Subject: Self-driving sweeper for warehouse floors

Hello,

We build cleaning machines and sell them to warehouse operators and hire firms. They want a driverless dry sweeper that works between the racks by itself, because nobody is free to push one. We plan 1,500 a year.

It must clear a path of at least 650 mm in one pass, right up to racks and walls, at 1 m/s or more. The litter is dust, splinters, strapping and loose pieces up to 40 mm high. Fine dust must not blow back over the goods. It should hold 40 litres and 20 kg of sweepings, and one person must get them to the skip without carrying them.

The machine may be 1.15 m long, 850 mm wide and 125 kg empty. It has to turn round in a 1.5 m aisle and climb 7 degree ramps fully loaded. Truck drivers must see it over goods stacked 1.3 m high.

It should run five hours on a charge and recharge within three. Our charging dock stays as it is: 28 V, 25 A, with two contacts on the centre line, 285 and 314 mm above the floor.

It works indoors, in dry, dusty halls with open loading docks, and must stop before an edge. Safety stops are to meet ISO 13849-1, performance level d. With a flat battery, one person must be able to push it away; allow for 250 N at the hands. Cleaning staff should replace whatever sweeps or clogs on the spot, without tools.

We cut, bend, weld, machine and paint metal ourselves. Our regular suppliers cast, forge, extrude, mould plastics and rubber by all the usual methods, and assemble electronics.

Kind regards,
Product management, floor care

**Design reasoning**

**What the hall asks**

The loaded machine may weigh about 132 kg: 112 kg of machine and 20 kg of sweepings. On a 7 degree ramp that is 132 × 9.81 × sin 7° = 158 N along the slope. Five hours from a 25.6 V, 60 Ah pack leaves 1,536 Wh / 5 h = 307 W on average. The layout follows from these two numbers and the 1.5 m aisle.

**Decisions**

1. **Brushes lift the litter; air only holds the dust.** A suction slot 400 mm wide and 40 mm high needs 0.32 m³/s at 20 m/s. With an assumed 1 kPa of losses, that is 320 W of air power before any fan losses, more than the whole budget. So a roller throws the litter, and a fan draws dusty air from the bin through a 3 m² pleated filter.

2. **A narrow roller with two side brushes.** Each wheel, with its bracket and the frame's side plate, takes 110 mm of width. In an 850 mm machine a roller between the wheels could be 630 mm long at most, and would leave 110 mm unswept beside each wall. Here the roller sweeps 404 mm, and two side brushes sweep inward. Their tips reach 372 mm from the centre; the hub caps end at 329 mm.

3. **Drive wheels near the middle, one castor ahead.** With the axle at the tail of a 1.15 m machine, the nose would sweep a circle of over 2 m. With the axle near mid-length, the outermost bristles turn within 1.29 m. The bin hangs behind the axle and the battery stands ahead of it: 15 kg × 361 mm outweighs 20 kg × 180 mm.

4. **Hub motors instead of gear motors and chains.** They leave the space between the side plates to roller and bin. The ramp needs 158 N × 0.076 m / 2 = 6.0 N m per wheel; each motor is rated at 10 N m, and its spring brake holds 15 N m. Half the loaded weight, 650 N, acts 27.5 mm outside the bracket. At the axle's thread root (about 250 mm³) that gives 71 MPa. The castor is rated at 150 kg.

5. **The roller throws over its top into a rear bin.** A 3,000 rpm motor drives it through a 14:48 toothed belt at 875 rpm, so the tips run at 6.9 m/s. Reaching the bin's lip, 224 mm up, takes only 2.1 m/s. The belt gives 0.5 × 48/14 = 1.7 N m, or 23 N at the tips.

6. **The roller floats.** Fixed bearings would need resetting as bristles wear. Two arms swing about a pivot ahead of the roller, and one also carries the motor, so the belt keeps its length. A 250 N screw actuator lifts them. With 12 kg taken at the roller's axis, it needs 118 N × 170 / 167 = 120 N. Drawn in, its slotted eye leaves the roller lying on the floor.

7. **A lifting front flap.** A fixed flap that seals the floor would push coarse litter ahead. This one hangs on a gate, and a 5 N m worm servo raises its lip by 53 mm. The gate needs an estimated 2.3 N m.

8. **Side brushes press by their own weight.** Each 2.7 N m gear motor stands on a hinged arm, tilted 3 degrees nose-down, with 4 degrees left for wear. The torque allows 14 N of drag at the tips. A magnet holds the brush and two pins drive it, so it pulls off by hand.

9. **The bin is its own trolley.** It slides out on two rails, and has 50 mm wheels and a handle that pulls out 250 mm. On a 7 degree ramp its wheels still clear the floor by 9 mm.

10. **A plate frame.** A tube frame would need extra panels to enclose the roller. Two 6 mm steel side plates, 438 mm apart, carry the wheels and also wall in the dirt's path. The push handle stands on frame posts: 250 N × 0.375 m / 2 = 47 N m per hinge, against 80 N m. Its 18 × 1.5 mm tube sees about 130 MPa where the hinge's spigot ends.

11. **Stops that need no computer.** Stop button, bumper edge, bin switch, door switch, drop sensors and brake release switches go to a safety controller. It opens two contactors and cuts the brake coils. In reverse, the wheel drive's own safe speed limit holds each wheel to 0.4 m/s. The front sensors look 650 mm ahead of the castor. Downhill at 1.2 m/s, the brakes leave (395 − 158) N / 132 kg = 1.8 m/s², so the machine stops in 0.40 m, plus 0.12 m for an assumed 0.1 s delay.

**How the pieces are made at 1,500 a year**

- Frame plates, arms and brackets: laser-cut S235, mostly 3 to 6 mm, bent where needed. The frame's cross rail and handle beam and the bin's handle are sawn from stock sections. Tabs in slots locate most of the frame's cross members for welding.
- Body shell and bin: rotationally moulded HDPE. The shell's flanks lean in and it has wheel arches, which would need slides in an injection mould. Corners are rounded so that the powder coats them; a router cuts the openings.
- Panel, bumper, hood, rear cover, pods and hub caps: injection-moulded ABS with draft and thin, even walls.
- Brush discs and roller caps: injection-moulded PP, which can be welded to the PP bristle carriers and core.
- Plenum: vacuum-formed ABS. Seals and flaps: die-cut foam and EPDM.
- Roller stubs, brush hubs and bearing housings: turned.
- Bought: motors, drives, battery, castor, actuator, fan, filter, sensors, safety devices, belt, bearings and bristles.

**Order of assembly**

1. Weld and coat the frame. Fit flap gate, servo, rear drop sensors and castor.
2. Hang the roller arms with motor and belt, then fit actuator, door switch, hub motors, side brush arms and fan.
3. Fit front sensors, bumper, battery, front panel and the electronics tray.
4. Fit shaker, plenum and lidar, and lower the shell over the frame.
5. Slide the roller in from the left and the filter from the rear. Close doors and hatch.
6. Fit rear cover and push handle. Plug in the leads, then set on the hood and turn its latch.
7. Slide in the bin and snap on the side brushes.

The wheel motors' leads run up outside the side plates and in through the fan's windows to their drive. Those of the roller and side brush motors rise through grommets in the tray. The lead to the hood's lamps has a loop, so the hood can be lifted before it is unplugged.

**Check against the brief**

| Target | Verdict |
|---|---|
| Path 650 mm, up to walls | To be tested: the bristle tips span 744 mm and pass the hub caps by 43 mm, but the 3 degree tilt holds the outermost 10 mm off the floor; to sweep 650 mm, the front bristles must bend by about 3.5 mm |
| 1 m/s | Met: 151 rpm on 152 mm wheels gives 1.2 m/s |
| Pieces 40 mm high | The flap lets them in; the throw is to be tested |
| No dust blown back | To be tested |
| Dusty halls | Not shown for the electronics: the control board lies bare under a hood without a seal; how to keep dust off it and still cool the drives is to be worked out |
| 20 kg of sweepings | Met: a rail carries most as the bin's front leaves the upper rollers, about 2.5 times half the full bin; it then sees some 80 MPa in bending and 32 MPa in torsion, against a yield point of 235 MPa |
| 40 litres | Missed below the inlet's lip: about 29 L; some 50 L to the brim; a longer tail and a higher lip must add 11 L, and what that costs in ramp clearance and throw is to be worked out |
| To the skip without carrying | Met for the way: the bin rolls, once let down 54 mm off its rails; missed at the skip: tipping it out is still a lift by hand, and with 20 kg inside it can injure, so the bin needs lugs for a tipping hoist there, a cost on each site; which hoist, and how the bin's 4 mm wall bears the lugs, is to be worked out |
| 1.15 m × 850 mm | Met: 1.03 m with the push handle up, × 744 mm |
| 125 kg | Met by the parts' weights: 112 kg |
| 1.5 m aisle | Met: 1.29 m |
| 7 degree ramp | Met: 6.0 of 10 N m, which leaves 105 N at the tyres for rolling and brushes; 9 mm clear at the tail |
| Seen over 1.3 m | Met for height: the flag's top is at 1.51 m; but flag and pole are still black in the model, and the flag must become a fluorescent one that drivers notice |
| Five hours | To be tested: roller, fan and side brushes at full rating take 380 W before wheels and electronics, which leaves under 4 h; so the control board and the computer throttle fan and roller until the whole machine averages 276 W, which gives five hours and keeps a tenth of the charge for an ageing battery; sweeping and dust are to be tested at that setting |
| Charge in three hours | To be tested: 60 Ah / 25 A = 2.4 h, plus the end of the charge at falling current |
| Dock contacts | Met for place: plates at 285 and 314 mm; they lie 21 mm behind the bumper's nose, so the reach of the dock's contacts is to be tested |
| Stop before an edge | Forward, 0.52 m of 0.65 m by calculation, if the tyres grip: 395 N needs a friction coefficient of 0.31 with all the weight on the drive wheels, and more as braking shifts weight to the castor. The grip on dusty floors is to be worked out and tested; if it falls short, the speed downhill must come down. The rear sensors look only 130 mm behind the axle, so it reverses slowly: the wheel drive's safe speed limit caps it at 0.4 m/s, to stop in 0.4² / (2 × 1.8) + 0.4 × 0.1 = 0.08 m |
| Performance level d | Missed for people ahead, as the scanner has no place yet; missed for people behind, as the rear sensor goes only to the control board, and the speed limit slows the machine but doesn't stop it for them; suitable devices chosen for all other stops, to be validated. They take ten inputs of the safety controller, so it has twelve, to leave one for the scanner and one for a device at the tail |
| Pushed by hand, 250 N | Met for handle (130 of 235 MPa) and hinges (47 of 80 N m); the steepest ramp takes 158 N, which leaves 92 N for rolling and for the brushes on the floor, and whether that is enough is to be tested; the bin must come out first to reach the brake levers |
| Brushes and filter without tools | Met for side brushes, filter and roller: three hand knobs hold the roller's door, where screws would need a key. As anyone can open it, a door switch stops the roller, and the idler plate behind the door still covers it while it runs down |

I accept some weak spots. The bumper's 8 mm of travel trips the stop but is no braking distance, so lidar and cameras slow the machine near obstacles. For people I can't accept that, as both depend on the computer: the nose needs a safety laser scanner, wired to the safety controller, that sees beyond the 0.52 m stopping distance. Where it fits between panel and battery, and how it sees past the panel's corners, is to be worked out. In reverse, too, people need a safety-rated device at the tail; which one, and where it fits round the bin, is to be worked out. The model below lacks this scanner, the device at the tail, the bin's lugs, the bin's missing 11 L, the electronics' guard against dust and the fluorescent flag; all six must be settled before release. The castor brushes the bristle tips when it swings wide; how fast that wears them is to be tested. Changing the battery is a workshop job.

design.py (build123d, millimetres) builds the pieces and their assembly, and ends with product, the parts list, where each made piece names the folder of its shop programs. Its other words: bodies: what moves as one, the first standing still; joins: how the copies of a body hold; joints: a tree, each at 0 in the pose drawn; after: joints that move first; holds_by: the pair that keeps a setting, or hand, or load; stops: copies that meet at the end of a range; loops: pins that close a linkage; couples: gears, screws, belts and cables; rolls: how it runs on the floor; cables: drawn only; order: each copy with the way it comes from, and how far; show: about six seconds of the product at work; along: threaded on before the wire is fixed; bends: pressed aside as the other moves; carries: the load of its use; yearly: how many are made in a year; spec: the ratings, loads, sizes and flows of such a product; drives: what moves each axis; tools: tool points with their payload. Part 1 of 5:

FILE: design.py
"""Autonomous warehouse floor sweeper. The origin lies on the floor under the drive axle; the nose points to -y."""
import functools
import math
from collections import namedtuple

from build123d import *


SIDES = (1, -1)
X, Y, Z = Vector(1, 0, 0), Vector(0, 1, 0), Vector(0, 0, 1)
BASE = (Align.CENTER, Align.CENTER, Align.MIN)
CLEAR = {3: 3.4, 4: 4.5, 5: 5.5, 6: 6.6, 8: 9}  # clearance holes
PIN_D, PIN_BORE = 6, 5.98  # dowel pins m6 and their reamed press seats
LARGE_WASHER = (4.3, 12, 1)  # ISO 7093, M4
TAPPING_D, PILOT_D, BOSS_D = 4.2, 3.4, 7.6  # screws for plastics, their pilot holes and bosses


def tan(degrees):
    return math.tan(math.radians(degrees))


def polar(radius, degrees):
    return radius * math.cos(math.radians(degrees)), radius * math.sin(math.radians(degrees))


def facing(point, way, x_dir=None):
    """The plane through a point whose z points that way."""
    way = Vector(way).normalized()
    return Plane(point, x_dir=x_dir or (Y if abs(way.X) > 0.9 else X - way * way.X), z_dir=way)


def sloping(y, z, degrees):
    """A plane across the robot that rises toward the rear."""
    return Plane((0, y, z), x_dir=X, z_dir=(0, *polar(1, 90 + degrees)))


SIDE_VIEW = Plane.YZ  # u = y, v = z, depth = x
FRONT_VIEW = Plane.XZ  # u = x, v = z, depth = -y

# ---- axes
WHEEL_D, WHEEL_SEAT_X = 152, 274
AXLE_Z = WHEEL_D / 2
BRUSH_X, BRUSH_Y, BRUSH_R, DISC_TOP = 180, -418, 193, 106  # with the brush arm level
CASTOR_Y, CASTOR_D, CASTOR_H, CASTOR_TRAIL = -306, 80, 108, 25
ROLLER_Y, ROLLER_D = -152, 150  # it passes the tyre on its way out of the left door
ROLLER_Z = ROLLER_D / 2
FAN_Y, FAN_D = -128, 220

# ---- body: plan outlines (x, y) from the nose round the left side to the tail, at the sill, the crease and above the top
SKIN_SILL = [(0, -567), (226, -486), (256, -426), (294, -240), (302, -90), (305, 50), (297, 200), (262, 328), (165, 384), (0, 390)]
SKIN_CREASE = [(0, -564), (199, -498), (226, -452), (284, -245), (294, -85), (292, 50), (281, 197), (248, 322), (160, 382), (0, 388)]
SKIN_TOP = [(0, -520), (138, -513), (170, -487), (231, -245), (236, -85), (236, 50), (230, 185), (198, 292), (128, 352), (0, 360)]
SKIN_LEVELS = [(SKIN_SILL, 10, 0), (SKIN_CREASE, 335, 0.2), (SKIN_TOP, 600, 0)]  # outline, height at the axle, rise toward the rear
SHELL_WALL, SHOULDER_R, BLEND_R = 5, 9, 5
SEAM_Y, SEAM_Z, SEAM_NOSE_Z, SEAM_RISE, SEAM_FALL = -176, 552, 467, 17, 3
SEAM_KNEE_Y = SEAM_Y - (SEAM_Z - SEAM_NOSE_Z) / tan(SEAM_RISE)
FRONT_SEAM, REAR_SEAM = sloping(SEAM_Y, SEAM_Z, SEAM_RISE), sloping(SEAM_Y, SEAM_Z, -SEAM_FALL)
SILL_Z, BIN_SEAM_Y, BIN_SEAM_LEAN, BIN_FLOOR_Z, BIN_WING_Z = 110, 112, 11, 46, 383
ARCH_R, ARCH_X, WHEEL_HOLE_R = 96, 313, 82
TOP_OPENING = [(120, -484, 25), (152, -430, 60), (196, -230, 200), (196, 240, 60), (140, 322, 40)]
PANEL_GAP = 3
PANEL_OUTLINE = [(236, 85), (209, 270, 800), (168, 445, 58)]
REAR_WINDOW = [(179, 362), (158, 500, 22), (78, 500, 11), (70, 514, 11)]  # with a notch over the bin's grip
DOOR_OUTLINE = [(-246, 88, 6), (-226, 250, 45), (-101, 268, 14), (-101, 116, 90), (-88, 76, 90), (-88, 22, 4), (-190, 22, 8), (-208, 88, 12)]
DOOR_SEAT_X, DOOR_T = 290, 4
DOOR_RAMP = 30  # the recess has sloping walls for the powder to coat
DOOR_SCREWS, DOOR_CORNER = [(-218, 160), (-112, 250)], (-233, 101)  # into the frame's standoffs, and into a rivet nut in the shell
DOOR_SWITCH_AT, DOOR_SWITCH_X, DOOR_BRACKET_SCREWS = (-149, 247), 272, [(-167, 313), (-131, 313)]  # its magnet snaps into the left door; in the right one the hole lies blind on the shell
POD_SEAT = Plane((273, 92, 456), x_dir=Y, z_dir=(polar(1, 12)[0], 0, polar(1, 12)[1]))
POD_SCREWS, POD_CABLE_AT = [(-24, 26), (38, -12)], (12, -2)

# ---- covers
COVER_WALL, COVER_LEAN, COVER_GAP, COVER_H, COVER_EDGE_R = 3.2, 7, 1.5, 39, 4.5
COVER_FOOT = [(0, -526), (80, -519), (143, -505), (174, -481), (194, -432), (222, -310), (238, -186), (241, -60), (241, 60), (236, 170), (217, 265), (160, 342), (80, 361), (0, 364)]
COVER_TOP = REAR_SEAM.offset(COVER_H)
HOOD_LIP_Z, HOOD_CREST_Y, HOOD_SLOPE = 486, -198, 21
HOOD_CREST_Z = COVER_TOP.origin.Z - (HOOD_CREST_Y - COVER_TOP.origin.Y) * tan(SEAM_FALL)
HOOD_TOP = sloping(HOOD_CREST_Y, HOOD_CREST_Z, HOOD_SLOPE)
HOOD_PEGS, PEG_HOLE_D, PEG_L = [(s * x, y) for x, y in ((175, -246), (211, -62)) for s in SIDES], 8, 9  # on the front seam
COVER_SCREWS = [(s * 208, y) for y in (130, 325) for s in SIDES]  # on the rear seam
STRIP_ENDS, STRIP_W = ((149, -252), (189, -50)), 14  # on the hood's slope
HOOD_DISH, DISH_DEPTH, DISH_SLOPE = [(126, -262, 30), (182, 20)], 3, 20  # the sunk field between the strips; it runs out at the crest
HOOD_NOTCH = [(73, -113, 8), (91, -81, 8), (77, 30)]  # on the front seam: the gap round the lidar's plinth
LATCH_SEAT = Plane(HOOD_TOP.from_local_coords((0, -138, -DISH_DEPTH)), x_dir=X, z_dir=HOOD_TOP.z_dir)
LATCH_GRIP, LATCH_SQUARE, LATCH_CAM = 34, 8, (58, 18, 4)  # a quarter-turn latch, whose cam hooks into the lidar's stand
STROBE_AT, SPOT_AT, FLAG_AT = (-190, 28), (186, 30), (205, 96)  # on the rear cover
SPOT_CABLE_AT, GROMMET_D = (181, 56), 12
CONSOLE_Z, CONSOLE_OUTLINE = 604, [(124, -122, 60), (124, 340, 70)]
SCREEN_Y, SCREEN_SIZE, STOP_AT, STOP_WELL_Z = -25, (176, 112), (-72, 258), 584
BUTTON_AT, SWITCH_AT = (72, 258), (0, 120)
DISH_Z, DISHES = 600, [(76, 50, 20, *SWITCH_AT), (56, 72, 18, 0, 262), (28, 22, 5, 0, 318)]  # recesses in the console: width, length, corner radius, place
BUTTONS = [(*BUTTON_AT, CONSOLE_Z), (*SWITCH_AT, DISH_Z)]
HANDLE_X, HANDLE_Y, HANDLE_D, HANDLE_REACH, HANDLE_BEND_R, HANDLE_SWING = 146, 228, 18, 375, 70, 120
LIDAR_Y, LIDAR_SEAT_Z, PLINTH_Z, GUARD_Z, PLINTH_WALL = -230, 575, 612, 655, 2.5
PLINTH_SCREW_X, GUARD_FOOT_X = 52, 34

# ---- front panel: rows of height, nose, and the bevel's two edges (x, y)
PANEL_ROWS = [(100, -564, (215, -489), (241, -434)), (240, -561, (196, -497), (223, -452)), (350, -548, (176, -501), (202, -461)), (455, -532, (154, -503), (181, -470))]
PANEL_WALL, BUMPER_Z, PANEL_SEAT_Y = 3, 137, -500
DEPTH_CAMERA_Z, DEPTH_CAMERA = 420, (85, 21)
WINDOW_Z, WINDOW = 359, (137, 43)
FILL_X, FILL_Z, FILL_D = 98, 365, 28
FILL_SCREWS = [(0, -9), (0, 9)]
CHARGE_Z, CHARGE_PLATE, CHARGE_SEAT_Y, CHARGE_SCREW_X, CHARGE_HOLE = (285, 314), (64, 12, 10), -546, 20, (6.2, 8)
LUG_SLEEVE = (4.3, 7, 4)  # it carries the charging current through the panel
BEZEL_FRONT = (557.5, 554.5)  # the raised rims round the charging plates
RECESS_Z, RECESS_H = 167, 42
PANEL_CUPS = [(s * 82, 168) for s in SIDES]
PANEL_BOSSES = [(s * 120, 404) for s in SIDES]  # above the tray, and reached with the hood off
# The bumper stands 12 ahead of the panel: it meets a wall first, and is still 4 ahead at the end of its travel
BUMPER_ROWS = [(100, -577, (216, -502), (242, -446)), (131, -577, (212, -503), (238, -450)), (140, -568, (207, -497), (233, -446))]
BUMPER_TRAVEL, BUMPER_SLEEVE, EDGE_SIZE, EDGE_Z, EDGE_PRELOAD = 8, (4.3, 7, 35), (160, 13, 22), 127, 0.5  # the bumper slides against a rubber safety edge
BUMPER_BOSSES, BUMPER_PRESSERS, BUMPER_STOPS = [(s * 100, 128) for s in SIDES], (-66, -22, 22, 66), (-134, 134)  # its bosses and ribs

# ---- drop sensors: two in the front window and one behind each wheel. Each looks at the floor outside the wheels' track
DROP_SIZE, DROP_COVER, DROP_SCREWS = (38, 44, 20), (36, 37, 37.5), [(0, -27), (0, 27)]
DROP_BALL_D, DROP_EYE = 20, (0, 4, 26)  # the ball head by which it is aimed
FRONT_DROP_AT, REAR_DROP_AT = [(s * 47.5, WINDOW_Z) for s in SIDES], (76, 72)  # on the front plate, and on each side plate
DROP_SPOTS = [(s * x, y, 0) for x, y in ((355, -930), (340, 130)) for s in SIDES]  # 650 ahead of the castor, and 130 behind the wheels


# ---- shapes that many pieces share
def mirrored(half):
    """A whole outline from its half at +x, listed from front to rear or from bottom to top."""
    return [*half, *[(-p[0], *p[1:]) for p in reversed(half) if p[0]]]


def outline(points, inset=0):
    """A face from corners (u, v) or (u, v, radius), moved inward by inset."""
    corners = [(Vector(p[0], p[1]), p[2] if len(p) > 2 else 0) for p in points]
    turn = math.copysign(1, sum(a.cross(b).Z for (a, _), (b, _) in zip(corners, corners[1:] + corners[:1])))
    runs = []
    for (before, _), (here, radius), (after, _) in zip(corners[-1:] + corners, corners, corners[1:] + corners[:1]):
        into, away = (here - before).normalized(), (after - here).normalized()
        here = here + Z.cross(into + away) * (turn * inset / (1 + into.dot(away)))
        bend = math.atan2(into.cross(away).Z, into.dot(away))
        radius = max(radius - inset * turn * math.copysign(1, bend), 0.3) if radius else 0
        leg = radius * math.tan(abs(bend) / 2)
        runs.append((here - into * leg, here + (away - into).normalized() * (radius / math.cos(bend / 2) - radius), here + away * leg))
    edges = []
    for (start, middle, end), (following, _, _) in zip(runs, runs[1:] + runs[:1]):
        edges += [Edge.make_three_point_arc(start, middle, end)] if (end - start).length > 1e-6 else []
        edges += [Edge.make_line(end, following)] if (following - end).length > 1e-6 else []
    face = Face(Wire(edges))
    return face if face.normal_at().Z > 0 else -face


def oblong(width, height, radius=0, u=0, v=0):
    return [(u + a * width / 2, v + b * height / 2, radius) for a, b in ((1, -1), (1, 1), (-1, 1), (-1, -1))]


def prism(plane, points, start, end, inset=0):
    return Solid.extrude(plane.offset(start) * outline(points, inset), plane.z_dir * (end - start))


def stack(plane, *rows):
    """A ruled loft through rows of (depth, corners, inset)."""
    return Solid.make_loft([(plane.offset(depth) * outline(points, inset)).outer_wire() for depth, points, inset in rows], ruled=True)


def drafted(plane, points, start, end, draft, inset=0):
    """A prism that narrows from start to end."""
    return stack(plane, (start, points, inset), (end, points, inset + abs(end - start) * tan(draft)))


def peg(plane, u, v, diameter, start, end, draft=0):
    """A cylinder from start to end; with draft it widens toward the end."""
    seat = Plane(plane.from_local_coords((u, v, start)), x_dir=plane.x_dir, z_dir=plane.z_dir * math.copysign(1, end - start))
    length = abs(end - start)
    return Solid.make_cone(diameter / 2, diameter / 2 + length * tan(draft), length, seat) if draft else Solid.make_cylinder(diameter / 2, length, seat)


def block(x0, x1, y0, y1, z0, z1):
    return Solid.make_box(abs(x1 - x0), abs(y1 - y0), abs(z1 - z0), Plane((min(x0, x1), min(y0, y1), min(z0, z1))))


def smooth(points, like):
    """A curve through points."""
    steps = [0, *[math.dist(a, b) for a, b in zip(like, like[1:])]]
    return Edge.make_spline(points, parameters=[sum(steps[:k + 1]) for k in range(len(steps))])


def inward(points, like):
    """The inward direction at each point of a counter-clockwise outline."""
    curve = smooth([Vector(p) for p in points], like)
    return [Z.cross(curve.tangent_at(Vector(p))) for p in points]


def combined(start, less=(), plus=(), within=()):
    with BuildPart() as body:
        add(start)
        for shapes, mode in ((within, Mode.INTERSECT), (plus, Mode.ADD), (less, Mode.SUBTRACT)):
            if shapes:
                add(list(shapes), mode=mode)
    return body.part


def grown(solid, distance, radius):
    """A pocket with rounded corners, and with a wall of even thickness round it."""
    larger = offset(solid, distance, kind=Kind.INTERSECTION, mode=Mode.PRIVATE).solid() if distance else solid
    return larger.fillet(radius + distance * 1.2, larger.edges())


# A moulding is its outside less the room behind it, with bosses in that room and cored holes in the bosses.
Moulding = namedtuple("Moulding", "outside room bosses cores", defaults=((), ()))


def moulded(bodies):
    with BuildPart() as piece:
        add(bodies.outside)
        add(bodies.room, mode=Mode.SUBTRACT)
        if bodies.bosses:
            add(bodies.bosses)
            add(bodies.cores, mode=Mode.SUBTRACT)
    return piece.part


def screw_bosses(plane, places, length, wall_middle, wall_inside):
    """Bosses that stand on a plane and rise into a wall, and their pilot holes."""
    bosses = [combined(peg(plane, u, v, BOSS_D - 0.4, 0, length, 0.6), within=[wall_middle]) for u, v in places]
    cores = [combined(peg(plane, u, v, PILOT_D + 0.2 - 2 * length * tan(0.5), length, -1, 0.5), within=[wall_inside]) for u, v in places]
    return bosses, cores


# ---- body shell
@functools.cache
def skin(inset=0):
    """The body's outer form: a curved nose, a bevel at each front corner, and flanks that lean in above the crease."""
    sections = []
    for half, height, rise in SKIN_LEVELS:
        depth = inset * (1.02 if height > 300 else 1)
        flank, like = mirrored(half[2:]), mirrored(SKIN_SILL[2:])
        ways = inward(flank, like)
        nose, corner = Vector(half[0]), Vector(half[1])
        bevel = Z.cross((Vector(half[2]) - corner).normalized())
        front = Z.cross(Vector(polar(1, 2 * math.degrees(math.atan2(corner.Y - nose.Y, corner.X)))))
        ways[0] = (ways[0] + bevel) / (1 + ways[0].dot(bevel))
        ways[-1] = Vector(-ways[0].X, ways[0].Y)
        corner += (bevel + front) * (depth / (1 + bevel.dot(front)))
        lifted = lambda p, side=1: Vector(side * p.X, p.Y, height + rise * p.Y)
        flank = [lifted(Vector(p) + way * depth) for p, way in zip(flank, ways)]
        sections.append(Wire([Edge.make_three_point_arc(lifted(corner, -1), lifted(nose + Y * depth), lifted(corner)), Edge.make_line(lifted(corner), flank[0]), smooth(flank, like), Edge.make_line(flank[-1], lifted(corner, -1))]))
    return Solid.make_loft(sections, ruled=True)


def seam_z(y):
    return max(min(SEAM_Z + (y - SEAM_Y) * tan(SEAM_RISE), SEAM_Z - (y - SEAM_Y) * tan(SEAM_FALL)), SEAM_NOSE_Z)


def under_seam(inset, floor, front=-700, rear=500):
    return prism(SIDE_VIEW, [(front, floor), (rear, floor), (rear, seam_z(rear)), (SEAM_Y, SEAM_Z), (SEAM_KNEE_Y, SEAM_NOSE_Z), (front, SEAM_NOSE_Z)], -400, 400, inset)


def bin_seam_y(z):
    return BIN_SEAM_Y + (z - BIN_FLOOR_Z) * tan(BIN_SEAM_LEAN)


POD_OUTLINE = [(-56, 40, 8), (22, 46, 12), (58, -18, 10), (24, -46, 10)]


@functools.cache
def shell_blank(inset=0):
    """The closed rotational moulding, with wheel arches, pod seats and door recesses."""
    with BuildPart() as blank:
        add(skin(inset))
        add(under_seam(inset, -30), mode=Mode.INTERSECT)
        ledge = [edge for face in blank.faces() if face.normal_at().Z > 0.9 for edge in face.edges()]
        fillet([edge for edge in ledge if ledge.count(edge) == 1], SHOULDER_R - inset)
        recess, reach = [(-250, -20), (-250, 88, 6), *DOOR_OUTLINE[1:3], (DOOR_OUTLINE[2][0], -20)], 2 + inset * tan(DOOR_RAMP / 2)
        add([stack(SIDE_VIEW, *[(s * (DOOR_SEAT_X - inset + rise), recess, -reach - rise / tan(DOOR_RAMP)) for rise in (0, 20)]) for s in SIDES], mode=Mode.SUBTRACT)
        arch = peg(SIDE_VIEW, 0, AXLE_Z, 2 * (ARCH_R - 8 - inset * 0.5), ARCH_X - inset, 270, 40)
        seat = stack(POD_SEAT, (-16 - inset, [(-170, 58, 8), (28, 72, 16), (82, -20, 14), (28, -70, 14)], inset * 0.3), (-inset, POD_OUTLINE, -2 + inset * 0.3))
        for boss in (arch, seat):
            add([boss, boss.mirror(Plane.YZ)])
            fillet(blank.edges(Select.NEW).filter_by_position(Axis.Z, 12, 600), BLEND_R + inset)
        add(block(-400, 400, inset - 552, 384 - inset, 16 + inset, 600), mode=Mode.INTERSECT)  # the scrap has flats to lie on in the router
    return blank.part


SHELL_SIDE_CUT = [(-600, -20), (-600, SILL_Z), (-262, SILL_Z, 20), (-246, 88, 8), (-205, 88), (-205, 232, 25), (-124, 232, 15), (-116, 124, 15), (0, 124), (0, -20)]
SHELL_TAIL_CUT = [(-20, -20), (-20, BIN_FLOOR_Z), (BIN_SEAM_Y - 2, BIN_FLOOR_Z, 8), (bin_seam_y(BIN_WING_Z) - 2, BIN_WING_Z + 3, 12), (450, BIN_WING_Z + 3), (450, -20)]
POD_CABLE_D, ROLLER_WAY_R = 14, ROLLER_D / 2 + 2


def make_body_shell():
    with BuildPart() as shell:
        add(shell_blank())
        add(shell_blank(SHELL_WALL), mode=Mode.SUBTRACT)
        add([prism(Plane.XY, mirrored(TOP_OPENING), 450, 600), prism(FRONT_VIEW, mirrored(PANEL_OUTLINE), 400, 600, -PANEL_GAP), prism(FRONT_VIEW, mirrored(REAR_WINDOW), -420, -300)], mode=Mode.SUBTRACT)
        with BuildSketch(SIDE_VIEW):
            add([outline(SHELL_SIDE_CUT), outline(SHELL_TAIL_CUT)])
            with Locations((0, AXLE_Z)):
                Circle(WHEEL_HOLE_R)
            with Locations((ROLLER_Y, ROLLER_Z)):
                Circle(ROLLER_WAY_R)
        extrude(amount=400, both=True, mode=Mode.SUBTRACT)
        add([peg(facing(point, way), 0, 0, diameter, 1, -SHELL_WALL - 2) for point, way, diameter in shell_holes()], mode=Mode.SUBTRACT)
    return shell.part


def across(vector, side):
    return Vector(side * vector.X, vector.Y, vector.Z)


def shell_holes():
    """Place on the outside, outward direction and diameter of each drilled hole."""
    return [*[(FRONT_SEAM.from_local_coords(p), FRONT_SEAM.z_dir, PEG_HOLE_D) for p in HOOD_PEGS], *[(REAR_SEAM.from_local_coords(p), REAR_SEAM.z_dir, 6) for p in COVER_SCREWS],
            *[(Vector(s * DOOR_SEAT_X, y, z), X * s, 6) for s in SIDES for y, z in DOOR_SCREWS], *[(Vector(s * DOOR_SEAT_X, *DOOR_CORNER), X * s, RIVET_NUT[0]) for s in SIDES], (Vector(DOOR_SEAT_X, *DOOR_SWITCH_AT), X, BIN_MAGNET_D + 4),
            *[(across(POD_SEAT.from_local_coords(p), s), across(POD_SEAT.z_dir, s), d) for s in SIDES for p, d in [*[(p, 5) for p in POD_SCREWS], (POD_CABLE_AT, POD_CABLE_D)]]]


def make_side_door():
    with BuildPart() as door:
        with BuildSketch():
            add(outline(DOOR_OUTLINE))
            with Locations(*DOOR_SCREWS, DOOR_CORNER):
                Circle(CLEAR[5] / 2, mode=Mode.SUBTRACT)
            with Locations(DOOR_SWITCH_AT):
                Circle(BIN_MAGNET_D / 2, mode=Mode.SUBTRACT)
        extrude(amount=DOOR_T)
    return door.part


POD_WALL, POD_EDGE_R, POD_WINDOW = 2.5, 3.5, [(-3, 14, 4), (13, 15, 4), (29, -23, 4), (16, -26, 4)]
POD_FACE = Plane((0, 0, 19), x_dir=X, z_dir=(0, *polar(1, 107)))


@functools.cache
def side_pod_bodies():
    def form(inset):
        with BuildPart() as pod:
            add(drafted(Plane.XY, POD_OUTLINE, -2 - inset, 45, 7, inset))
            add(prism(POD_FACE, oblong(300, 300), -inset, 60), mode=Mode.SUBTRACT)
            fillet(pod.faces().sort_by(Axis.Z)[-1].edges(), POD_EDGE_R - inset)
        return pod.part
    bosses, cores = screw_bosses(Plane.XY, POD_SCREWS, 45, form(POD_WALL / 2), form(POD_WALL))
    return Moulding(combined(form(0), less=[drafted(Plane.XY, POD_WINDOW, 30, 2, 1, -0.5)]), combined(form(POD_WALL), plus=[block(-100, 100, -100, 100, -40, 0)]), bosses, cores)


def right_pod_bodies():
    flip = lambda shape: mirror(shape, Plane.YZ, mode=Mode.PRIVATE)
    left = side_pod_bodies()
    return Moulding(flip(left.outside), flip(left.room), [flip(boss) for boss in left.bosses], [flip(core) for core in left.cores])


def make_left_pod():
    return moulded(side_pod_bodies())


def make_right_pod():
    return moulded(right_pod_bodies())


# ---- front panel and bumper
@functools.cache
def nose(inset=0, of_bumper=False):
    sections = []
    for z, front, (x1, y1), (x2, y2) in BUMPER_ROWS if of_bumper else PANEL_ROWS:
        corner, edge = Vector(x1 - 0.78 * inset, y1 + 0.66 * inset, z), Vector(x2 - 0.88 * inset, y2 + 0.48 * inset, z)
        edge += (edge - corner) * 0.5
        other = lambda p: across(p, -1)
        sections.append(Wire([Edge.make_three_point_arc(other(corner), (0, front + inset, z), corner), Edge.make_line(corner, edge), Edge.make_line(edge, other(edge)), Edge.make_line(other(edge), other(corner))]))
    return Solid.make_loft(sections, ruled=of_bumper)


def behind_nose():
    """All that lies behind the rim of panel and bumper."""
    def section(z, front, x, y):
        return Wire([Edge.make_three_point_arc((-x, y, z), (0, front, z), (x, y, z)), *Wire.make_polygon([(x, y, z), (400, y, z), (400, -340, z), (-400, -340, z), (-400, y, z), (-x, y, z)], close=False).edges()])
    return Solid.make_loft([section(40, -533, 262, -414), section(520, -508, 180, -478)], ruled=True)


def panel_edge(z0, z1, inset):
    """The panel's outline between two heights, drafted toward the nose."""
    x = lambda z: PANEL_OUTLINE[0][0] - (z - PANEL_OUTLINE[0][1]) * (PANEL_OUTLINE[0][0] - PANEL_OUTLINE[1][0]) / (PANEL_OUTLINE[1][1] - PANEL_OUTLINE[0][1])
    half = [(x(z0), z0, 6), *(PANEL_OUTLINE[1:] if z1 is None else [(x(z1), z1, 6)])]
    return drafted(FRONT_VIEW, mirrored(half), 400, 580, 0.6, inset - 1.2)


def panel_pockets(grow):
    """Camera scoop, sensor window, fill light cones, charging plate seats, the long recess and its screw cups."""
    def ring(x, z, y, diameter):
        return Wire.make_circle(diameter / 2, facing((x, y, z), -Y))
    scoop = stack(FRONT_VIEW, (529 - grow, oblong(DEPTH_CAMERA[0] + 5, DEPTH_CAMERA[1] + 4, 11, v=DEPTH_CAMERA_Z), -0.6 * grow), (547, [(76, 385, 4), (46, 434, 12), (-46, 434, 12), (-76, 385, 4)], -grow))
    window = drafted(FRONT_VIEW, oblong(*WINDOW, 4, v=WINDOW_Z), 560, 524 - grow, 2, -grow - 0.6)
    cones = [Solid.make_loft([ring(s * FILL_X, FILL_Z, -514 + grow, FILL_D + 1.2 * grow + 2), ring(s * FILL_X, FILL_Z - 10, -542, 53 + 2.4 * grow)]) for s in SIDES]
    seats = [drafted(FRONT_VIEW, oblong(70, 17, 8, v=z), 565, -CHARGE_SEAT_Y - grow, 2, -grow) for z in CHARGE_Z]
    with BuildPart() as recess:
        with BuildSketch(Plane.XY.offset(120)):
            with BuildLine():
                ThreePointArc((-165, -502 + grow), (0, -545 + grow), (165, -502 + grow))
                Polyline((165, -502 + grow), (215, -494 + grow), (215, -600), (-215, -600), (-215, -494 + grow), (-165, -502 + grow))
            make_face()
        extrude(amount=100)
        add(drafted(FRONT_VIEW, mirrored([(191, RECESS_Z - RECESS_H / 2 - 1.5, 6), (198, RECESS_Z + RECESS_H / 2 + 1.5, 6)]), 580, 480, 3, -grow), mode=Mode.INTERSECT)
        add([prism(facing((s * 165, -502, RECESS_Z - RECESS_H / 2), (-s * 0.16, -1, 0.22)), oblong(160, 160), -60, -grow) for s in SIDES], mode=Mode.SUBTRACT)  # the facet in each lower corner
    cups = [peg(FRONT_VIEW, x, z, 8.6 + 1.6 * grow, -PANEL_SEAT_Y + PANEL_WALL - grow, 550, 0.6) for x, z in PANEL_CUPS]
    return [scoop, window, *cones, *seats, recess.part, *cups]


@functools.cache
def front_panel_bodies():
    holes = [drafted(FRONT_VIEW, oblong(DEPTH_CAMERA[0] + 1, DEPTH_CAMERA[1] + 1, 10.9, v=DEPTH_CAMERA_Z), 531, 520, 1),
             drafted(FRONT_VIEW, oblong(WINDOW[0] - 4, WINDOW[1] - 4, 2, v=WINDOW_Z), 526, 515, 1),
             *[peg(FRONT_VIEW, s * FILL_X, FILL_Z, FILL_D + 0.6, 505, 516) for s in SIDES],
             *[peg(FRONT_VIEW, s * CHARGE_SCREW_X, z, d, 538, 548) for s, d in zip(SIDES, (CLEAR[4], LUG_SLEEVE[1] + 0.3)) for z in CHARGE_Z],
             *[peg(FRONT_VIEW, x, z, CLEAR[4], 495, 505) for x, z in PANEL_CUPS]]
    bezels = [drafted(FRONT_VIEW, oblong(77, 23, 11, v=z), -CHARGE_SEAT_Y, front, 5) for z, front in zip(CHARGE_Z, BEZEL_FRONT)]
    outside = combined(nose(), within=[panel_edge(BUMPER_Z + 2, None, 0)], plus=bezels, less=[*panel_pockets(0), *holes])
    room = combined(combined(nose(PANEL_WALL), within=[panel_edge(BUMPER_Z - 8, None, PANEL_WALL)]), plus=[behind_nose()], less=panel_pockets(PANEL_WALL))
    return Moulding(outside, room, *screw_bosses(FRONT_VIEW.offset(-PANEL_SEAT_Y), PANEL_BOSSES, 60, nose(PANEL_WALL / 2), nose(PANEL_WALL + 0.2)))


def make_front_panel():
    return moulded(front_panel_bodies())


@functools.cache
def bumper_bodies():
    form = functools.partial(nose, of_bumper=True)
    outside = combined(form(0), within=[panel_edge(SILL_Z, BUMPER_Z, 0)])
    room = combined(combined(form(PANEL_WALL), within=[panel_edge(SILL_Z, BUMPER_Z, PANEL_WALL)]), plus=[behind_nose()])
    ribs = [drafted(FRONT_VIEW, oblong(1.8, BUMPER_Z - SILL_Z + 20, 0, x, (BUMPER_Z + SILL_Z) / 2), gap - PANEL_SEAT_Y, -BUMPER_ROWS[0][1], -0.5)
            for places, gap in ((BUMPER_PRESSERS, EDGE_SIZE[2] - EDGE_PRELOAD), (BUMPER_STOPS, BUMPER_TRAVEL)) for x in places]
    ribs = [combined(rib, within=[panel_edge(SILL_Z, BUMPER_Z, PANEL_WALL - 1)]) for rib in ribs]
    return Moulding(outside, combined(room, less=ribs), *screw_bosses(FRONT_VIEW.offset(BUMPER_SLEEVE[2] - PLATE_T - PANEL_SEAT_Y), BUMPER_BOSSES, 40, form(PANEL_WALL / 2), form(PANEL_WALL + 0.2)))


def make_bumper():
    return moulded(bumper_bodies())


# ---- hood, rear cover and lidar plinth
def cover_band(inset):
    """The leaning side band that hood and rear cover share."""
    foot = mirrored(COVER_FOOT)
    ring = [*foot[-3:], *foot, *foot[:3]]
    ways = inward(ring[1:len(foot) // 2 + 5], ring[1:len(foot) // 2 + 5])[2:len(COVER_FOOT) + 2]
    ways[0], ways[-1] = Y, -Y
    sections = []
    for z in (450, 620):
        half = [Vector(*p, z) + way * (inset + (z - seam_z(p[1])) * tan(COVER_LEAN)) for p, way in zip(COVER_FOOT, ways)]
        steps = [0, *[math.dist(a, b) for a, b in zip(COVER_FOOT, COVER_FOOT[1:])]]
        runs = [sum(steps[:k + 1]) for k in range(len(steps))]
        sections.append(Wire([Edge.make_spline([across(p, s) for p in half], tangents=[X * s, -X * s], parameters=runs, scale=False) for s in SIDES]))
    return Solid.make_loft(sections, ruled=True)


@functools.cache
def cover_form(inset):
    lip_y = HOOD_CREST_Y - (HOOD_CREST_Z - HOOD_LIP_Z) / tan(HOOD_SLOPE)
    top = lambda y: COVER_TOP.origin.Z - (y - COVER_TOP.origin.Y) * tan(SEAM_FALL)
    profile = [(-600, 455), (450, 455), (450, top(450)), (HOOD_CREST_Y, top(HOOD_CREST_Y), 40), (lip_y, HOOD_LIP_Z, 150), (-600, HOOD_LIP_Z)]
    with BuildPart() as form:
        add(cover_band(inset))
        add(prism(SIDE_VIEW, profile, -300, 300, inset), mode=Mode.INTERSECT)
        top_edges = [edge for face in form.faces() if face.normal_at().Z > 0.9 for edge in face.edges()]
        fillet([edge for edge in top_edges if top_edges.count(edge) == 1], COVER_EDGE_R - inset)
    return form.part


COVER_JOINT = sloping(SEAM_Y, SEAM_Z, 90 + 13)  # its z points to the nose


def light_slot(side):
    """The plane of a light strip on the hood, with x along the strip, and the strip's length."""
    low, high = (HOOD_TOP.from_local_coords((side * u, v)) for u, v in STRIP_ENDS)
    return Plane((low + high) / 2, x_dir=high - low, z_dir=HOOD_TOP.z_dir), (high - low).length


@functools.cache
def hood_bodies():
    def form(inset):
        dish = drafted(HOOD_TOP, mirrored(HOOD_DISH), -DISH_DEPTH - inset, 1, DISH_SLOPE - 90, -inset * tan(DISH_SLOPE / 2))
        return combined(cover_form(inset), less=[dish])

    def web(u, v, turn):
        """Two crossed webs make a peg, whose shoulder stands on the shell and whose tapered end finds its hole."""
        plane = Plane(FRONT_SEAM.location * Pos(u, v) * Rot(0, 0, turn))
        return combined(drafted(plane, oblong(PEG_HOLE_D + 4, 1.5), 0, 40, -0.5), plus=[stack(plane, (-PEG_L, oblong(PEG_HOLE_D - 3, 1.3), 0), (0, oblong(PEG_HOLE_D - 0.6, 1.5), 0))])
    slots = [drafted(plane, oblong(length + 2, STRIP_W + 2, 3), 2, -6, 8) for plane, length in map(light_slot, SIDES)]
    holes = [*slots, peg(LATCH_SEAT, 0, 0, 40, -6, 2, 8), drafted(FRONT_SEAM, mirrored(HOOD_NOTCH), 0, 70, -1, 0.5)]
    room = combined(form(COVER_WALL), plus=[under_seam(-COVER_GAP, 380), prism(COVER_JOINT, oblong(700, 900), -700, 0.5)], less=[web(u, v, turn) for u, v in HOOD_PEGS for turn in (0, 90)])
    return Moulding(combined(form(0), less=holes), room)


def make_hood():
    return moulded(hood_bodies())


def on_cover(x, y):
    """The plane of the rear cover's top at a place in plan."""
    return Plane(COVER_TOP.from_local_coords((x, (y - COVER_TOP.origin.Y) / COVER_TOP.y_dir.Y)), x_dir=X, z_dir=COVER_TOP.z_dir)


HINGE_SCREWS = [(0, 28), (0, 58)]  # behind the push handle's pivot
HINGE_PAD, PAD_RISE = mirrored([(13, 12, 3), (13, 66, 12)]), 0.5  # the frame's pads stand through the cover


@functools.cache
def rear_cover_bodies():
    def form(inset):
        console = stack(Plane.XY, (555, mirrored(CONSOLE_OUTLINE), inset - 8), (CONSOLE_Z - 4 - inset * 0.6, mirrored(CONSOLE_OUTLINE), inset), (CONSOLE_Z - inset, mirrored(CONSOLE_OUTLINE), 4 + inset * 0.4))
        well = peg(Plane.XY, *STOP_AT, 50 + 1.7 * inset, STOP_WELL_Z - inset, 620, 14)
        dishes = [drafted(Plane.XY, oblong(*dish), DISH_Z - inset, CONSOLE_Z + 1, -25, -0.64 * inset) for dish in DISHES]
        return combined(cover_form(inset), plus=[console], less=[well, *dishes])
    cups = lambda grow: [peg(REAR_SEAM, u, v, 10.5 + 1.6 * grow, COVER_WALL - grow, 45, 1) for u, v in COVER_SCREWS]
    small = [*[(STROBE_AT[0], STROBE_AT[1] + v, CLEAR[4]) for v in (-20, 20)], (STROBE_AT[0] + 14, STROBE_AT[1], 9), (*SPOT_AT, CLEAR[6]), (*SPOT_CABLE_AT, GROMMET_D), (*FLAG_AT, CLEAR[8])]
    holes = [*[peg(COVER_TOP, u, v, d, -5, 1, 1) for u, v, d in small], *[peg(REAR_SEAM, u, v, CLEAR[5], -1, 5) for u, v in COVER_SCREWS],
             *[drafted(on_cover(s * HANDLE_X, HANDLE_Y), HINGE_PAD, 1, -5, 2, -1) for s in SIDES],
             drafted(Plane.XY, oblong(*SCREEN_SIZE, 4, v=SCREEN_Y), CONSOLE_Z + 1, CONSOLE_Z - 5, 5, -0.8),
             peg(Plane.XY, *STOP_AT, 22.1, STOP_WELL_Z - 4, STOP_WELL_Z + 1, 5), *[peg(Plane.XY, x, y, 22.1, z - 4, z + 1, 5) for x, y, z in BUTTONS]]
    room = combined(form(COVER_WALL), plus=[prism(REAR_SEAM, oblong(700, 900, v=250), -110, COVER_GAP), prism(COVER_JOINT, oblong(700, 900), -0.5, 500)], less=cups(COVER_WALL))
    return Moulding(combined(form(0), less=[*cups(0), *holes]), room)


def make_rear_cover():
    return moulded(rear_cover_bodies())


@functools.cache
def plinth_bodies():
    def plan(front, width, rear):
        return mirrored([(width - 20, front, 6), (width, front + 26, 6), (width, rear, 8)])
    rows = [(548, plan(-292, 93, -186)), (600, plan(-279, 75, -190)), (PLINTH_Z, plan(-267, 68, -193))]

    def form(inset):
        return stack(Plane.XY, *[(z - inset * drop, points, inset * lean) for (z, points), drop, lean in zip(rows, (1, 0.5, 1), (1.05, 0.9, 0.45))])
    ribs = []
    for side in SIDES:
        for z in (575, 581, 587, 593):
            share = (z - rows[0][0]) / (rows[1][0] - rows[0][0])
            a, b = (Vector(side * p[0], p[1]) * (1 - share) + Vector(side * q[0], q[1]) * share for p, q in list(zip(rows[0][1], rows[1][1]))[:2])
            ribs.append(drafted(Plane((a + b) / 2 + Z * z, x_dir=b - a, z_dir=Z), oblong(22, 3.2, 0.8), -5, 0, 2))
    cups = lambda grow: [peg(Plane.XY, s * PLINTH_SCREW_X, LIDAR_Y, 8.4 + 1.8 * grow, LIDAR_SEAT_Z + PLINTH_WALL - grow, 620, 1) for s in SIDES]
    holes = [peg(Plane.XY, 0, LIDAR_Y, 49, 605, 615, 1), *[peg(Plane.XY, s * x, LIDAR_Y, d, z - 5, z + 1) for s in SIDES for x, d, z in ((PLINTH_SCREW_X, CLEAR[4], LIDAR_SEAT_Z + PLINTH_WALL), (GUARD_FOOT_X - 1, CLEAR[3], PLINTH_Z))]]
    over_hood = prism(HOOD_TOP, oblong(400, 400), -140, -DISH_DEPTH - COVER_WALL)
    return Moulding(combined(form(0), plus=ribs, less=[*cups(0), *holes]), combined(form(PLINTH_WALL), plus=[over_hood], less=cups(PLINTH_WALL)))


def make_lidar_plinth():
    return moulded(plinth_bodies())


GUARD_T, GUARD_HOLE = 15, (6.5, 9)  # depth of thread and of hole


def make_lidar_guard():
    top = GUARD_Z - PLINTH_Z
    with BuildPart() as guard:
        with BuildSketch():
            add(outline(mirrored([(19, top, 3), (GUARD_FOOT_X + 8, 0), (GUARD_FOOT_X - 7, 0), (15, top - 7, 2)])))
        extrude(amount=GUARD_T)
        with Locations(*[facing((s * (GUARD_FOOT_X - 1), 0, GUARD_T / 2), -Y) for s in SIDES]):
            Hole(3 / 2, GUARD_HOLE[0])
            Hole(2.5 / 2, GUARD_HOLE[1])
    return guard.part


@functools.cache
def light_strip_bodies():
    """A channel that stands flush in the hood's slot, on a flange that is bonded under the hood."""
    pad = oblong(light_slot(1)[1], STRIP_W, 2.2)
    outside = combined(drafted(Plane.XY, pad, -COVER_WALL - 1, 0, 1, 0.2), plus=[prism(Plane.XY, pad, -COVER_WALL - 3, -COVER_WALL, -4)])
    return Moulding(outside, combined(drafted(Plane.XY, pad, -COVER_WALL - 2.5, -2, 1, 1.9), plus=[block(-160, 160, -60, 60, -50, -COVER_WALL - 2)]))


def make_light_strip():
    return moulded(light_strip_bodies())


# ---- frame: a weldment of laser-cut steel
FRAME_T, BRACKET_T, PLATE_T, SHEET_T, FRAME_X = 6, 5, 4, 3, 219
FRAME_OUT = FRAME_X + FRAME_T
DOOR_STANDOFF_L = DOOR_SEAT_X - SHELL_WALL - FRAME_OUT
DECK_Z, TRAY_Z, FILTER_FLOOR_Z, TOP_DECK_Z = 120, 345, 348, 483
BULKHEAD_Y, FILTER_BOX_Y, REAR_PANEL_Y, FRAME_TAIL_Y = -12, 215, 354, 246
HATCH_Y, BEAM_Z, BEAM_SIZE, BEAM_WALL = FILTER_BOX_Y + PLATE_T, 486, 25, 2
MOUTH_Z, MOUTH_SIZE, DUST_SIZE, SEAL_W = 266, (370, 84), (340, 156), 16  # the mouth lies high, so that the bin fills to its lip
FILTER_Y, FILTER_SIZE, FILTER_LIP, FILTER_TOP_Z, BUFFER_X, BUFFER_H, BUFFER_STUD = 102, (256, 184, 91), 12, 476, 165, 20, 12
MOUTH, DUST_OPENING = oblong(*MOUTH_SIZE, 12, v=MOUTH_Z), oblong(*DUST_SIZE, 12, v=FILTER_Y)
# The front flap leans in under the roller and trails on the floor: it turns the thrown dirt up along the tunnel. It hangs on a gate, which a servo lifts
# for coarse litter. The gate's pivot lies behind the roller on the flap's normal, so that the flap draws away from the bristles as its lip rises 53
FLAP_LEAN, FLAP_GAP, FLAP_RISE, FLAP_L, FLAP_TOP = 25, 6, 50, 94, 33  # its screws lie FLAP_RISE above its nearest point to the roller, and its edges count from them
FLAP_WAY = Vector(polar(1, 90 + FLAP_LEAN))
FLAP_SEAT = Vector(ROLLER_Y, ROLLER_Z) - Vector(polar(ROLLER_D / 2 + FLAP_GAP, FLAP_LEAN)) + FLAP_WAY * FLAP_RISE
FLAP = facing((0, FLAP_SEAT.X, FLAP_SEAT.Y), (0, *polar(-1, FLAP_LEAN)))
GATE_X, GATE_REACH, GATE_LIFT, GATE_SHAFT, GATE_BUSH_D = FRAME_X - 2, 130, 16, (12, 9), 10  # the servo's shaft: diameter, and across its flats
GATE_AT = Vector(ROLLER_Y, ROLLER_Z) + Vector(polar(GATE_REACH, FLAP_LEAN))
SERVO_SIZE, SERVO_PILOT_D, SERVO_FOOT_T, SERVO_SCREWS = (30, 64, 42), 20, 3, [(-8, 57), (8, 57)]
TUNNEL_KNEE, TUNNEL_SLOPE, TUNNEL_TOP_Z, TUNNEL_FOOT_Z = Vector(-267, 180), 32, 314, 108
RAMP_Y, RAMP_KNEE_Z, RAMP_SLOPE = -62, 150, 55
CASTOR_HOLES = [(a * 30.75, CASTOR_Y + b * 25.75) for a in SIDES for b in SIDES]
BATTERY_SIZE, BATTERY_Y = (250, 182, 196), -361
BATTERY_HOLES = [(s * 135, y) for s in SIDES for y in (-330, -410)]  # their flange passes the roller's motor on the way up
TRAY_SCREWS = [(s * x, y) for x, y in ((125, -489), (185, -247)) for s in SIDES]
SKIRT_SCREW_X, SKIRT_SCREW_Z, SIDE_SKIRT_SCREW_Y = (-180, -70, 70, 180), 52, (-208, -96)
ISOLATOR_AT, ISOLATOR_SCREWS = (56, -474), [(-19, 0), (19, 0)]
Unit = namedtuple("Unit", "x y length width height turn")
EDGE_RELAY = Unit(-18, -474, 64, 30, 26, 0)  # on the deck, behind the safety edge
EDGE_RELAY_SCREWS = [(EDGE_RELAY.x + s * (EDGE_RELAY.length / 2 + 6), EDGE_RELAY.y) for s in SIDES]
BIN_SWITCH_AT, BIN_SWITCH_SCREWS, SAFETY_AT, SAFETY_SIZE = (70, 230), [(-22, 0), (22, 0)], (84, 300), (100, 60, 44)  # on the left side plate
SAFETY_SCREWS = [(s * (SAFETY_SIZE[0] / 2 + 6), 0) for s in SIDES]
EDGE_CABLE_AT, PLUG_WAY_D = (-30, EDGE_Z), 22
BIN_ROLLER_D, BIN_ROLLER_W, BIN_ROLLER_COLLAR, BIN_RAIL_X, BIN_ROLLER_AT, TOP_ROLLER_AT = 30, 12, 17, 138, (305, 61), (232, 359.5)  # the top rollers leave the moulded bin 4.5 of play
CLIP_SCREW_Y, CLIP_Z, CLIP_OFF = 12, (170, 300), 5  # for the wheels' cables
FAN_SCREWS = [(a * 140, FAN_Y + b * 22) for a in SIDES for b in SIDES]
PLENUM_SCREWS = [(s * 187, y) for y in (-166, 4, 174) for s in SIDES]
FILTER_RIM_X, FILTER_RAIL_W, FILTER_PLAY, FILTER_ENDS = 139, 20, 1.5, (BULKHEAD_Y + PLATE_T + 0.5, FILTER_BOX_Y - PLATE_T)  # the filter is a drawer on two rails under the top deck
# It slides in 5 low, clear of gasket and shaker. At the end the rails' ramps lift its front, and the shoes under its rim lift its rear.
FILTER_LIFT, FILTER_RAMP, FILTER_SHOE_FLAT, SHAKER_PAD, PAD_SQUEEZE = 5, 10, 6, (120, 16, 6), 1.5
FILTER_RAMP_L, FILTER_BAR_FOOT_Z = FILTER_LIFT / tan(FILTER_RAMP), FILTER_TOP_Z + SHAKER_PAD[2] - PAD_SQUEEZE
FILTER_RIM = mirrored([(FILTER_RIM_X, y - FILTER_Y, 1) for y in FILTER_ENDS])
FILTER_HOLE = oblong(FILTER_SIZE[0] - 8, FILTER_SIZE[1] - 4, 4)
HATCH_WAY_X, HATCH_WAY_Z, HATCH_KNOBS = FILTER_RIM_X + 2, 365, [(s * 153, 408) for s in SIDES]
BUFFERS = [(s * BUFFER_X, FILTER_Y) for s in SIDES]
SHAKER_CABLE_AT = (-160, -40)
TOP_DECK_Y, LIDAR_FOOT_SCREWS = -250, [(s * 72, -237) for s in SIDES]  # the battery lifts straight out in front of the top deck
REAR_PANEL_SCREWS = [(s * 52, 428) for s in SIDES]
KNOCKER_Y, KNOCKER_Z, KNOCKER_FINGER, KNOCKER_SWING = 240, 452, (10, 44), 12
SENSOR_SCREWS = [*[(s * 22.5, DEPTH_CAMERA_Z) for s in SIDES], *[(s * 20, WINDOW_Z) for s in SIDES], *[(s * FILL_X + u, FILL_Z + v) for s in SIDES for u, v in FILL_SCREWS]]

# ---- roller drive and lift
PULLEY_TEETH, BELT_PITCH, BELT_LENGTH, BELT_W, BELT_X = (48, 14), 5, 565, 15, 253
PULLEY_R = [teeth * BELT_PITCH / math.tau for teeth in PULLEY_TEETH]
FREE_RUN = BELT_LENGTH - math.pi * sum(PULLEY_R)
BELT_CENTRES = (FREE_RUN + math.sqrt(FREE_RUN ** 2 - 8 * (PULLEY_R[0] - PULLEY_R[1]) ** 2)) / 4
MOTOR_ANGLE, LIFT_BAR_SIZE, LIFT_BAR_PITCH = 128, (15, 30), 18

# The actuator runs from end switch to end switch. Drawn in, it leaves the cradle free in its slotted eye: the roller lies on the floor by its weight, and follows floor and wear.
LIFT_RANGE, ROLLER_FLOAT, LIFT_ANGLES = (-17, 23), 36, (-7, 8.5)  # of the actuator, in the eye, and of the cradle in the side plates
ROLLER_AT, PIVOT_AT, LIFT_BAR_AT, ACTUATOR_PIN = Vector(ROLLER_Y, ROLLER_Z), Vector(-322, 139), Vector(-222, 291), Vector(-34, 288)
MOTOR_AT = ROLLER_AT + Vector(polar(BELT_CENTRES, MOTOR_ANGLE))
LIFT_PIN_AT, LIFT_SCREW_AT = (LIFT_BAR_AT + Y * s * LIFT_BAR_PITCH / 2 for s in SIDES)
ARM_X, HOUSING_SCREW_R, MOTOR_SCREW_R = FRAME_OUT + 3, 26, 22
BEARING_X, IDLER_X, CRADLE_BUSH_D = ARM_X + PLATE_T, ARM_X + 2 * PLATE_T, 12
IDLER_PINS, IDLER_KNOB = [(-190, 168), (-136, 172)], (-164, 196)
ACTUATOR_X, ACTUATOR_L, ACTUATOR_SHANK, LIFT_SLEEVE, LIFT_BUSH_D = -250, (LIFT_PIN_AT - ACTUATOR_PIN).length, (10, 35), (6.2, 12, 28), 16
CORE_D, CORE_WALL, CORE_X, DOG_AF, ROLLER_MOTOR_L = 50, 3, 206, 19, 96
END_HOLE = (14, 18)  # M6 in the end of a bar: depth of thread and of hole

# ---- side brush arms
# Each arm hangs nose down and presses its brush on the floor by its weight, so that only the brush's front sweeps. Heights are those of the level arm.
BRUSH_PIVOT_Y, BRUSH_PIVOT_Z, BRUSH_TAIL, BRUSH_ARM_W, BRUSH_REST_Y = -287, 165, 11, 54, -336
BRUSH_TILT, BRUSH_SINK = 3, 4  # degrees: with new bristles, and further as they wear
BRUSH_SLEEVE = (6.2, 8, BRUSH_ARM_W + 1)
BRUSH_ARM_Z, BRUSH_STOP_Y, BRUSH_STOP_H = 147, -362, 30  # the arm floats up to the head of a shoulder screw
BRUSH_MOTOR_Z, BRUSH_MOTOR_L, BRUSH_SCREW_R, BRUSH_PIN_R, SET_SCREW_Z = BRUSH_ARM_Z + SHEET_T, 110, 17.5, 22, 132


def brush_height(y, z, tilt):
    """The height, on the level arm, of the point at y that comes down to z at that tilt."""
    along, across_arm = polar(1, tilt)
    return BRUSH_PIVOT_Z + (z - BRUSH_PIVOT_Z - (y - BRUSH_PIVOT_Y) * across_arm) / along


# ---- tabs, by which each cross member stands in slots of the side plates: middle (y, z), slope and thickness
TAB_L, TAB_H, TAB_PLAY, FRONT_TAB_X = 30, FRAME_T - 0.5, 0.25, 35
TABS = {"deck": [(-315, DECK_Z - FRAME_T / 2, 0, FRAME_T)], "shelf": [(75, BIN_FLOOR_Z - FRAME_T / 2, 0, FRAME_T)],
        "filter floor": [(y, FILTER_FLOOR_Z + PLATE_T / 2, 0, PLATE_T) for y in (40, 130)], "top deck": [(y, TOP_DECK_Z - PLATE_T / 2, 0, PLATE_T) for y in (-210, 120)],
        "bulkhead": [(BULKHEAD_Y + PLATE_T / 2, z, 90, PLATE_T) for z in (120, 420)], "ramp": [(RAMP_Y + PLATE_T / 2, 85, 90, PLATE_T)],
        "tunnel": [(*tuple(TUNNEL_KNEE + Vector(along, -PLATE_T / 2).rotate(Axis.Z, TUNNEL_SLOPE))[:2], TUNNEL_SLOPE, PLATE_T) for along in (65, 210)]}
WHEEL_BRACKET_Y = 42


def tabs(member, seat=Pos()):
    """A member's tabs, seen from the seat that it is placed on."""
    return [seat.inverse() * prism(sloping(y, z, slope), oblong(TAB_H + 1, TAB_L, u=s * (FRAME_X + (TAB_H - 1) / 2)), -t / 2, t / 2) for y, z, slope, t in TABS[member] for s in SIDES]


DECK_SEAT, SHELF_SEAT, TOP_DECK_SEAT = Pos(0, 0, DECK_Z - FRAME_T), Pos(0, 0, BIN_FLOOR_Z - FRAME_T), Pos(0, 0, TOP_DECK_Z - PLATE_T)
BULKHEAD_SEAT = facing((0, BULKHEAD_Y + PLATE_T, 0), -Y).location


def shifted(at, places):
    return [(at[0] + u, at[1] + v) for u, v in places]


def strip(points, thickness, radius=None):
    """The section of bent sheet whose one face runs through the points; the metal lies to the left."""
    radius, run = radius or thickness, [Vector(p) for p in points]
    ways = [(b - a).normalized() for a, b in zip(run, run[1:])]
    near, far = [], []
    for point, into, away in zip(run, ways[:1] + ways, ways + ways[-1:]):
        left, other = into.cross(away).Z, point + Z.cross(into + away) * (thickness / (1 + into.dot(away)))
        radii = (0, 0) if abs(left) < 1e-6 else (radius + thickness, radius) if left > 0 else (radius, radius + thickness)
        near.append((point.X, point.Y, radii[0]))
        far.append((other.X, other.Y, radii[1]))
    return outline(near + far[::-1])


def circles(*groups):
    """Round holes from groups of (diameter, places), as one sketch."""
    with BuildSketch() as holes:
        for diameter, places in groups:
            with Locations(*places):
                Circle(diameter / 2)
    return holes.sketch


def swept(point):
    """The arc on which a point of the cradle runs between the two ends of its lift."""
    low, high = (PIVOT_AT + (point - PIVOT_AT).rotate(Axis.Z, angle) for angle in LIFT_ANGLES)
    return Edge.make_three_point_arc(low, point, high)


def side_plate(*holes):
    """A side plate at +x, with the holes that only one of the two has."""
    rear, front = (tuple(REAR_SEAM.from_local_coords((0, v, -22)))[1:] for v in (345, 25))
    beam_top, slots = BEAM_Z + BEAM_SIZE + 1, [tab for member in TABS.values() for tab in member] + [(s * (WHEEL_BRACKET_Y - BRACKET_T / 2), AXLE_Z, 90, BRACKET_T) for s in SIDES]
    with BuildPart() as plate:
        with BuildSketch(SIDE_VIEW.offset(FRAME_X)):
            add(outline([(-345, DECK_Z - FRAME_T), (-268, DECK_Z - FRAME_T, 6), (-236, 40, 4), (bin_seam_y(40) - 6, 40, 4), (bin_seam_y(344) - 6, 344, 6), (FRAME_TAIL_Y, 344, 3), (FRAME_TAIL_Y, beam_top),
                         (rear[0] + 8, beam_top, 2), (rear[0] + 8, 498, 3), (rear[0], 498, 3), rear, front, (front[0] - 2, 490, 4), (-258, 490, 8), (-300, 400, 30), (-300, 340, 30), (-345, 290, 30)]))
            for point, width in ((MOTOR_AT, 62), (LIFT_BAR_AT, 37)):
                SlotArc(swept(point), width, mode=Mode.SUBTRACT)
            for y, z, slope, thickness in slots:
                with Locations((y, z)):
                    Rectangle(TAB_L + TAB_PLAY, thickness + TAB_PLAY, slope, mode=Mode.SUBTRACT)
            add(outline(oblong(130, 110, 15, -120, 400)), mode=Mode.SUBTRACT)  # the fan blows out here
            add(circles((ROLLER_D + 8, [ROLLER_AT]), (8.2, [PIVOT_AT]), (16, [(BRUSH_PIVOT_Y, BRUSH_PIVOT_Z)]), (5, DOOR_SCREWS), (8, [TOP_ROLLER_AT]), (4, [(CLIP_SCREW_Y, z) for z in CLIP_Z]), *holes), mode=Mode.SUBTRACT)
            add(circles((4, shifted(REAR_DROP_AT, [(v, u) for u, v in DROP_SCREWS]))), mode=Mode.SUBTRACT)
            add(circles((20, [(0, AXLE_Z)])), mode=Mode.SUBTRACT)  # for the torque wrench on the axle nut
        extrude(amount=FRAME_T)
        with BuildSketch(Plane(REAR_SEAM.from_local_coords((0, 345, 0)), x_dir=X, z_dir=-REAR_SEAM.y_dir)):
            add(strip([(FRAME_OUT, -22), (FRAME_OUT, -SHELL_WALL - 0.2), (198.5, -SHELL_WALL - 0.2)], FRAME_T))
        extrude(amount=320)
        with Locations(REAR_SEAM), Locations(*COVER_SCREWS[::2]):
            Hole(5 / 2, 14)
    return plate.part


def make_left_side_plate():
    return side_plate((20, [BIN_SWITCH_AT]), (SERVO_PILOT_D + 0.2, [GATE_AT]), (4, shifted(BIN_SWITCH_AT, BIN_SWITCH_SCREWS) + shifted(SAFETY_AT, SAFETY_SCREWS) + shifted(tuple(GATE_AT), SERVO_SCREWS) + DOOR_BRACKET_SCREWS))


def make_right_side_plate():
    with BuildPart() as plate:
        add(mirror(side_plate((8.2, [ACTUATOR_PIN]), (GATE_BUSH_D, [GATE_AT])), Plane.YZ, mode=Mode.PRIVATE))
    return plate.part


def make_deck():
    with BuildPart() as deck:
        with BuildSketch():
            add(outline(mirrored([(146, PANEL_SEAT_Y, 5), (198, -466, 15), (FRAME_X, -420, 15), (FRAME_X, TUNNEL_KNEE.X)])))
            add(circles((60, [(s * BRUSH_X, BRUSH_Y + 3) for s in SIDES]), (6, BATTERY_HOLES + [(s * BRUSH_X, BRUSH_STOP_Y) for s in SIDES]), (8.5, CASTOR_HOLES), (4, EDGE_RELAY_SCREWS), (20, [ISOLATOR_AT]),
                        (CLEAR[4], shifted(ISOLATOR_AT, ISOLATOR_SCREWS))), mode=Mode.SUBTRACT)
            add([outline(oblong(30, 140, 10, x, -416)) for x, _ in BUMPER_BOSSES], mode=Mode.SUBTRACT)  # room for the driver at the bumper's screws
            add([outline(oblong(TAB_L + TAB_PLAY, 2 * PLATE_T + TAB_PLAY, 0, s * FRONT_TAB_X, PANEL_SEAT_Y)) for s in SIDES], mode=Mode.SUBTRACT)
        extrude(amount=FRAME_T)
        add(tabs("deck", DECK_SEAT))
    return deck.part


def make_front_plate():
    with BuildPart() as plate:
        with BuildSketch():
            add(outline(mirrored([(144, DECK_Z), (144, 132, 2), (112, 132, 3), (112, 215, 20), (150, 250, 20), (150, 335, 10), (130, 414, 10), (56, 414, 6), (48, 436, 6)])))
            add([outline(oblong(TAB_L, 2 * TAB_H, 0, s * FRONT_TAB_X, DECK_Z)) for s in SIDES])
            add([outline(oblong(84, 62, 8, v=300)), outline(oblong(150, 56, 10, v=222))], mode=Mode.SUBTRACT)
            add(circles((4, PANEL_CUPS + [screw for place in FRONT_DROP_AT for screw in shifted(place, DROP_SCREWS)]), (CLEAR[4], PANEL_BOSSES), (BUMPER_SLEEVE[1] + 0.3, BUMPER_BOSSES), (6, [EDGE_CABLE_AT]), (CLEAR[3], SENSOR_SCREWS),
                        (PLUG_WAY_D, [(0, DEPTH_CAMERA_Z), (0, WINDOW_Z + 8)]), (9, [(s * FILL_X, FILL_Z) for s in SIDES] + FRONT_DROP_AT)), mode=Mode.SUBTRACT)
        extrude(amount=PLATE_T)
    return plate.part


def make_tray_ledge():
    with BuildPart() as ledge:
        with BuildSketch():
            add(outline(oblong(280, 16, v=PANEL_SEAT_Y + PLATE_T + 8)))
            add(circles((4, TRAY_SCREWS[:2])), mode=Mode.SUBTRACT)
        extrude(amount=PLATE_T)
    return ledge.part


RAIL_Y, RAIL_SIZE = -233, 25  # 12 behind the battery's way out


def make_cross_rail():
    with BuildPart() as rail:
        with BuildSketch(SIDE_VIEW):
            Polygon((0, 0), (RAIL_SIZE, 0), (RAIL_SIZE, PLATE_T), (PLATE_T, PLATE_T), (PLATE_T, RAIL_SIZE), (0, RAIL_SIZE), align=None)
        extrude(amount=FRAME_X, both=True)
        with Locations(*[(x, RAIL_Y - y, PLATE_T) for x, y in TRAY_SCREWS[2:]]):
            Hole(4 / 2)
    return rail.part


def make_castor_bracket():
    return flat_piece(oblong(100, 70, 6, v=CASTOR_Y), FRAME_T, (6, CASTOR_HOLES))
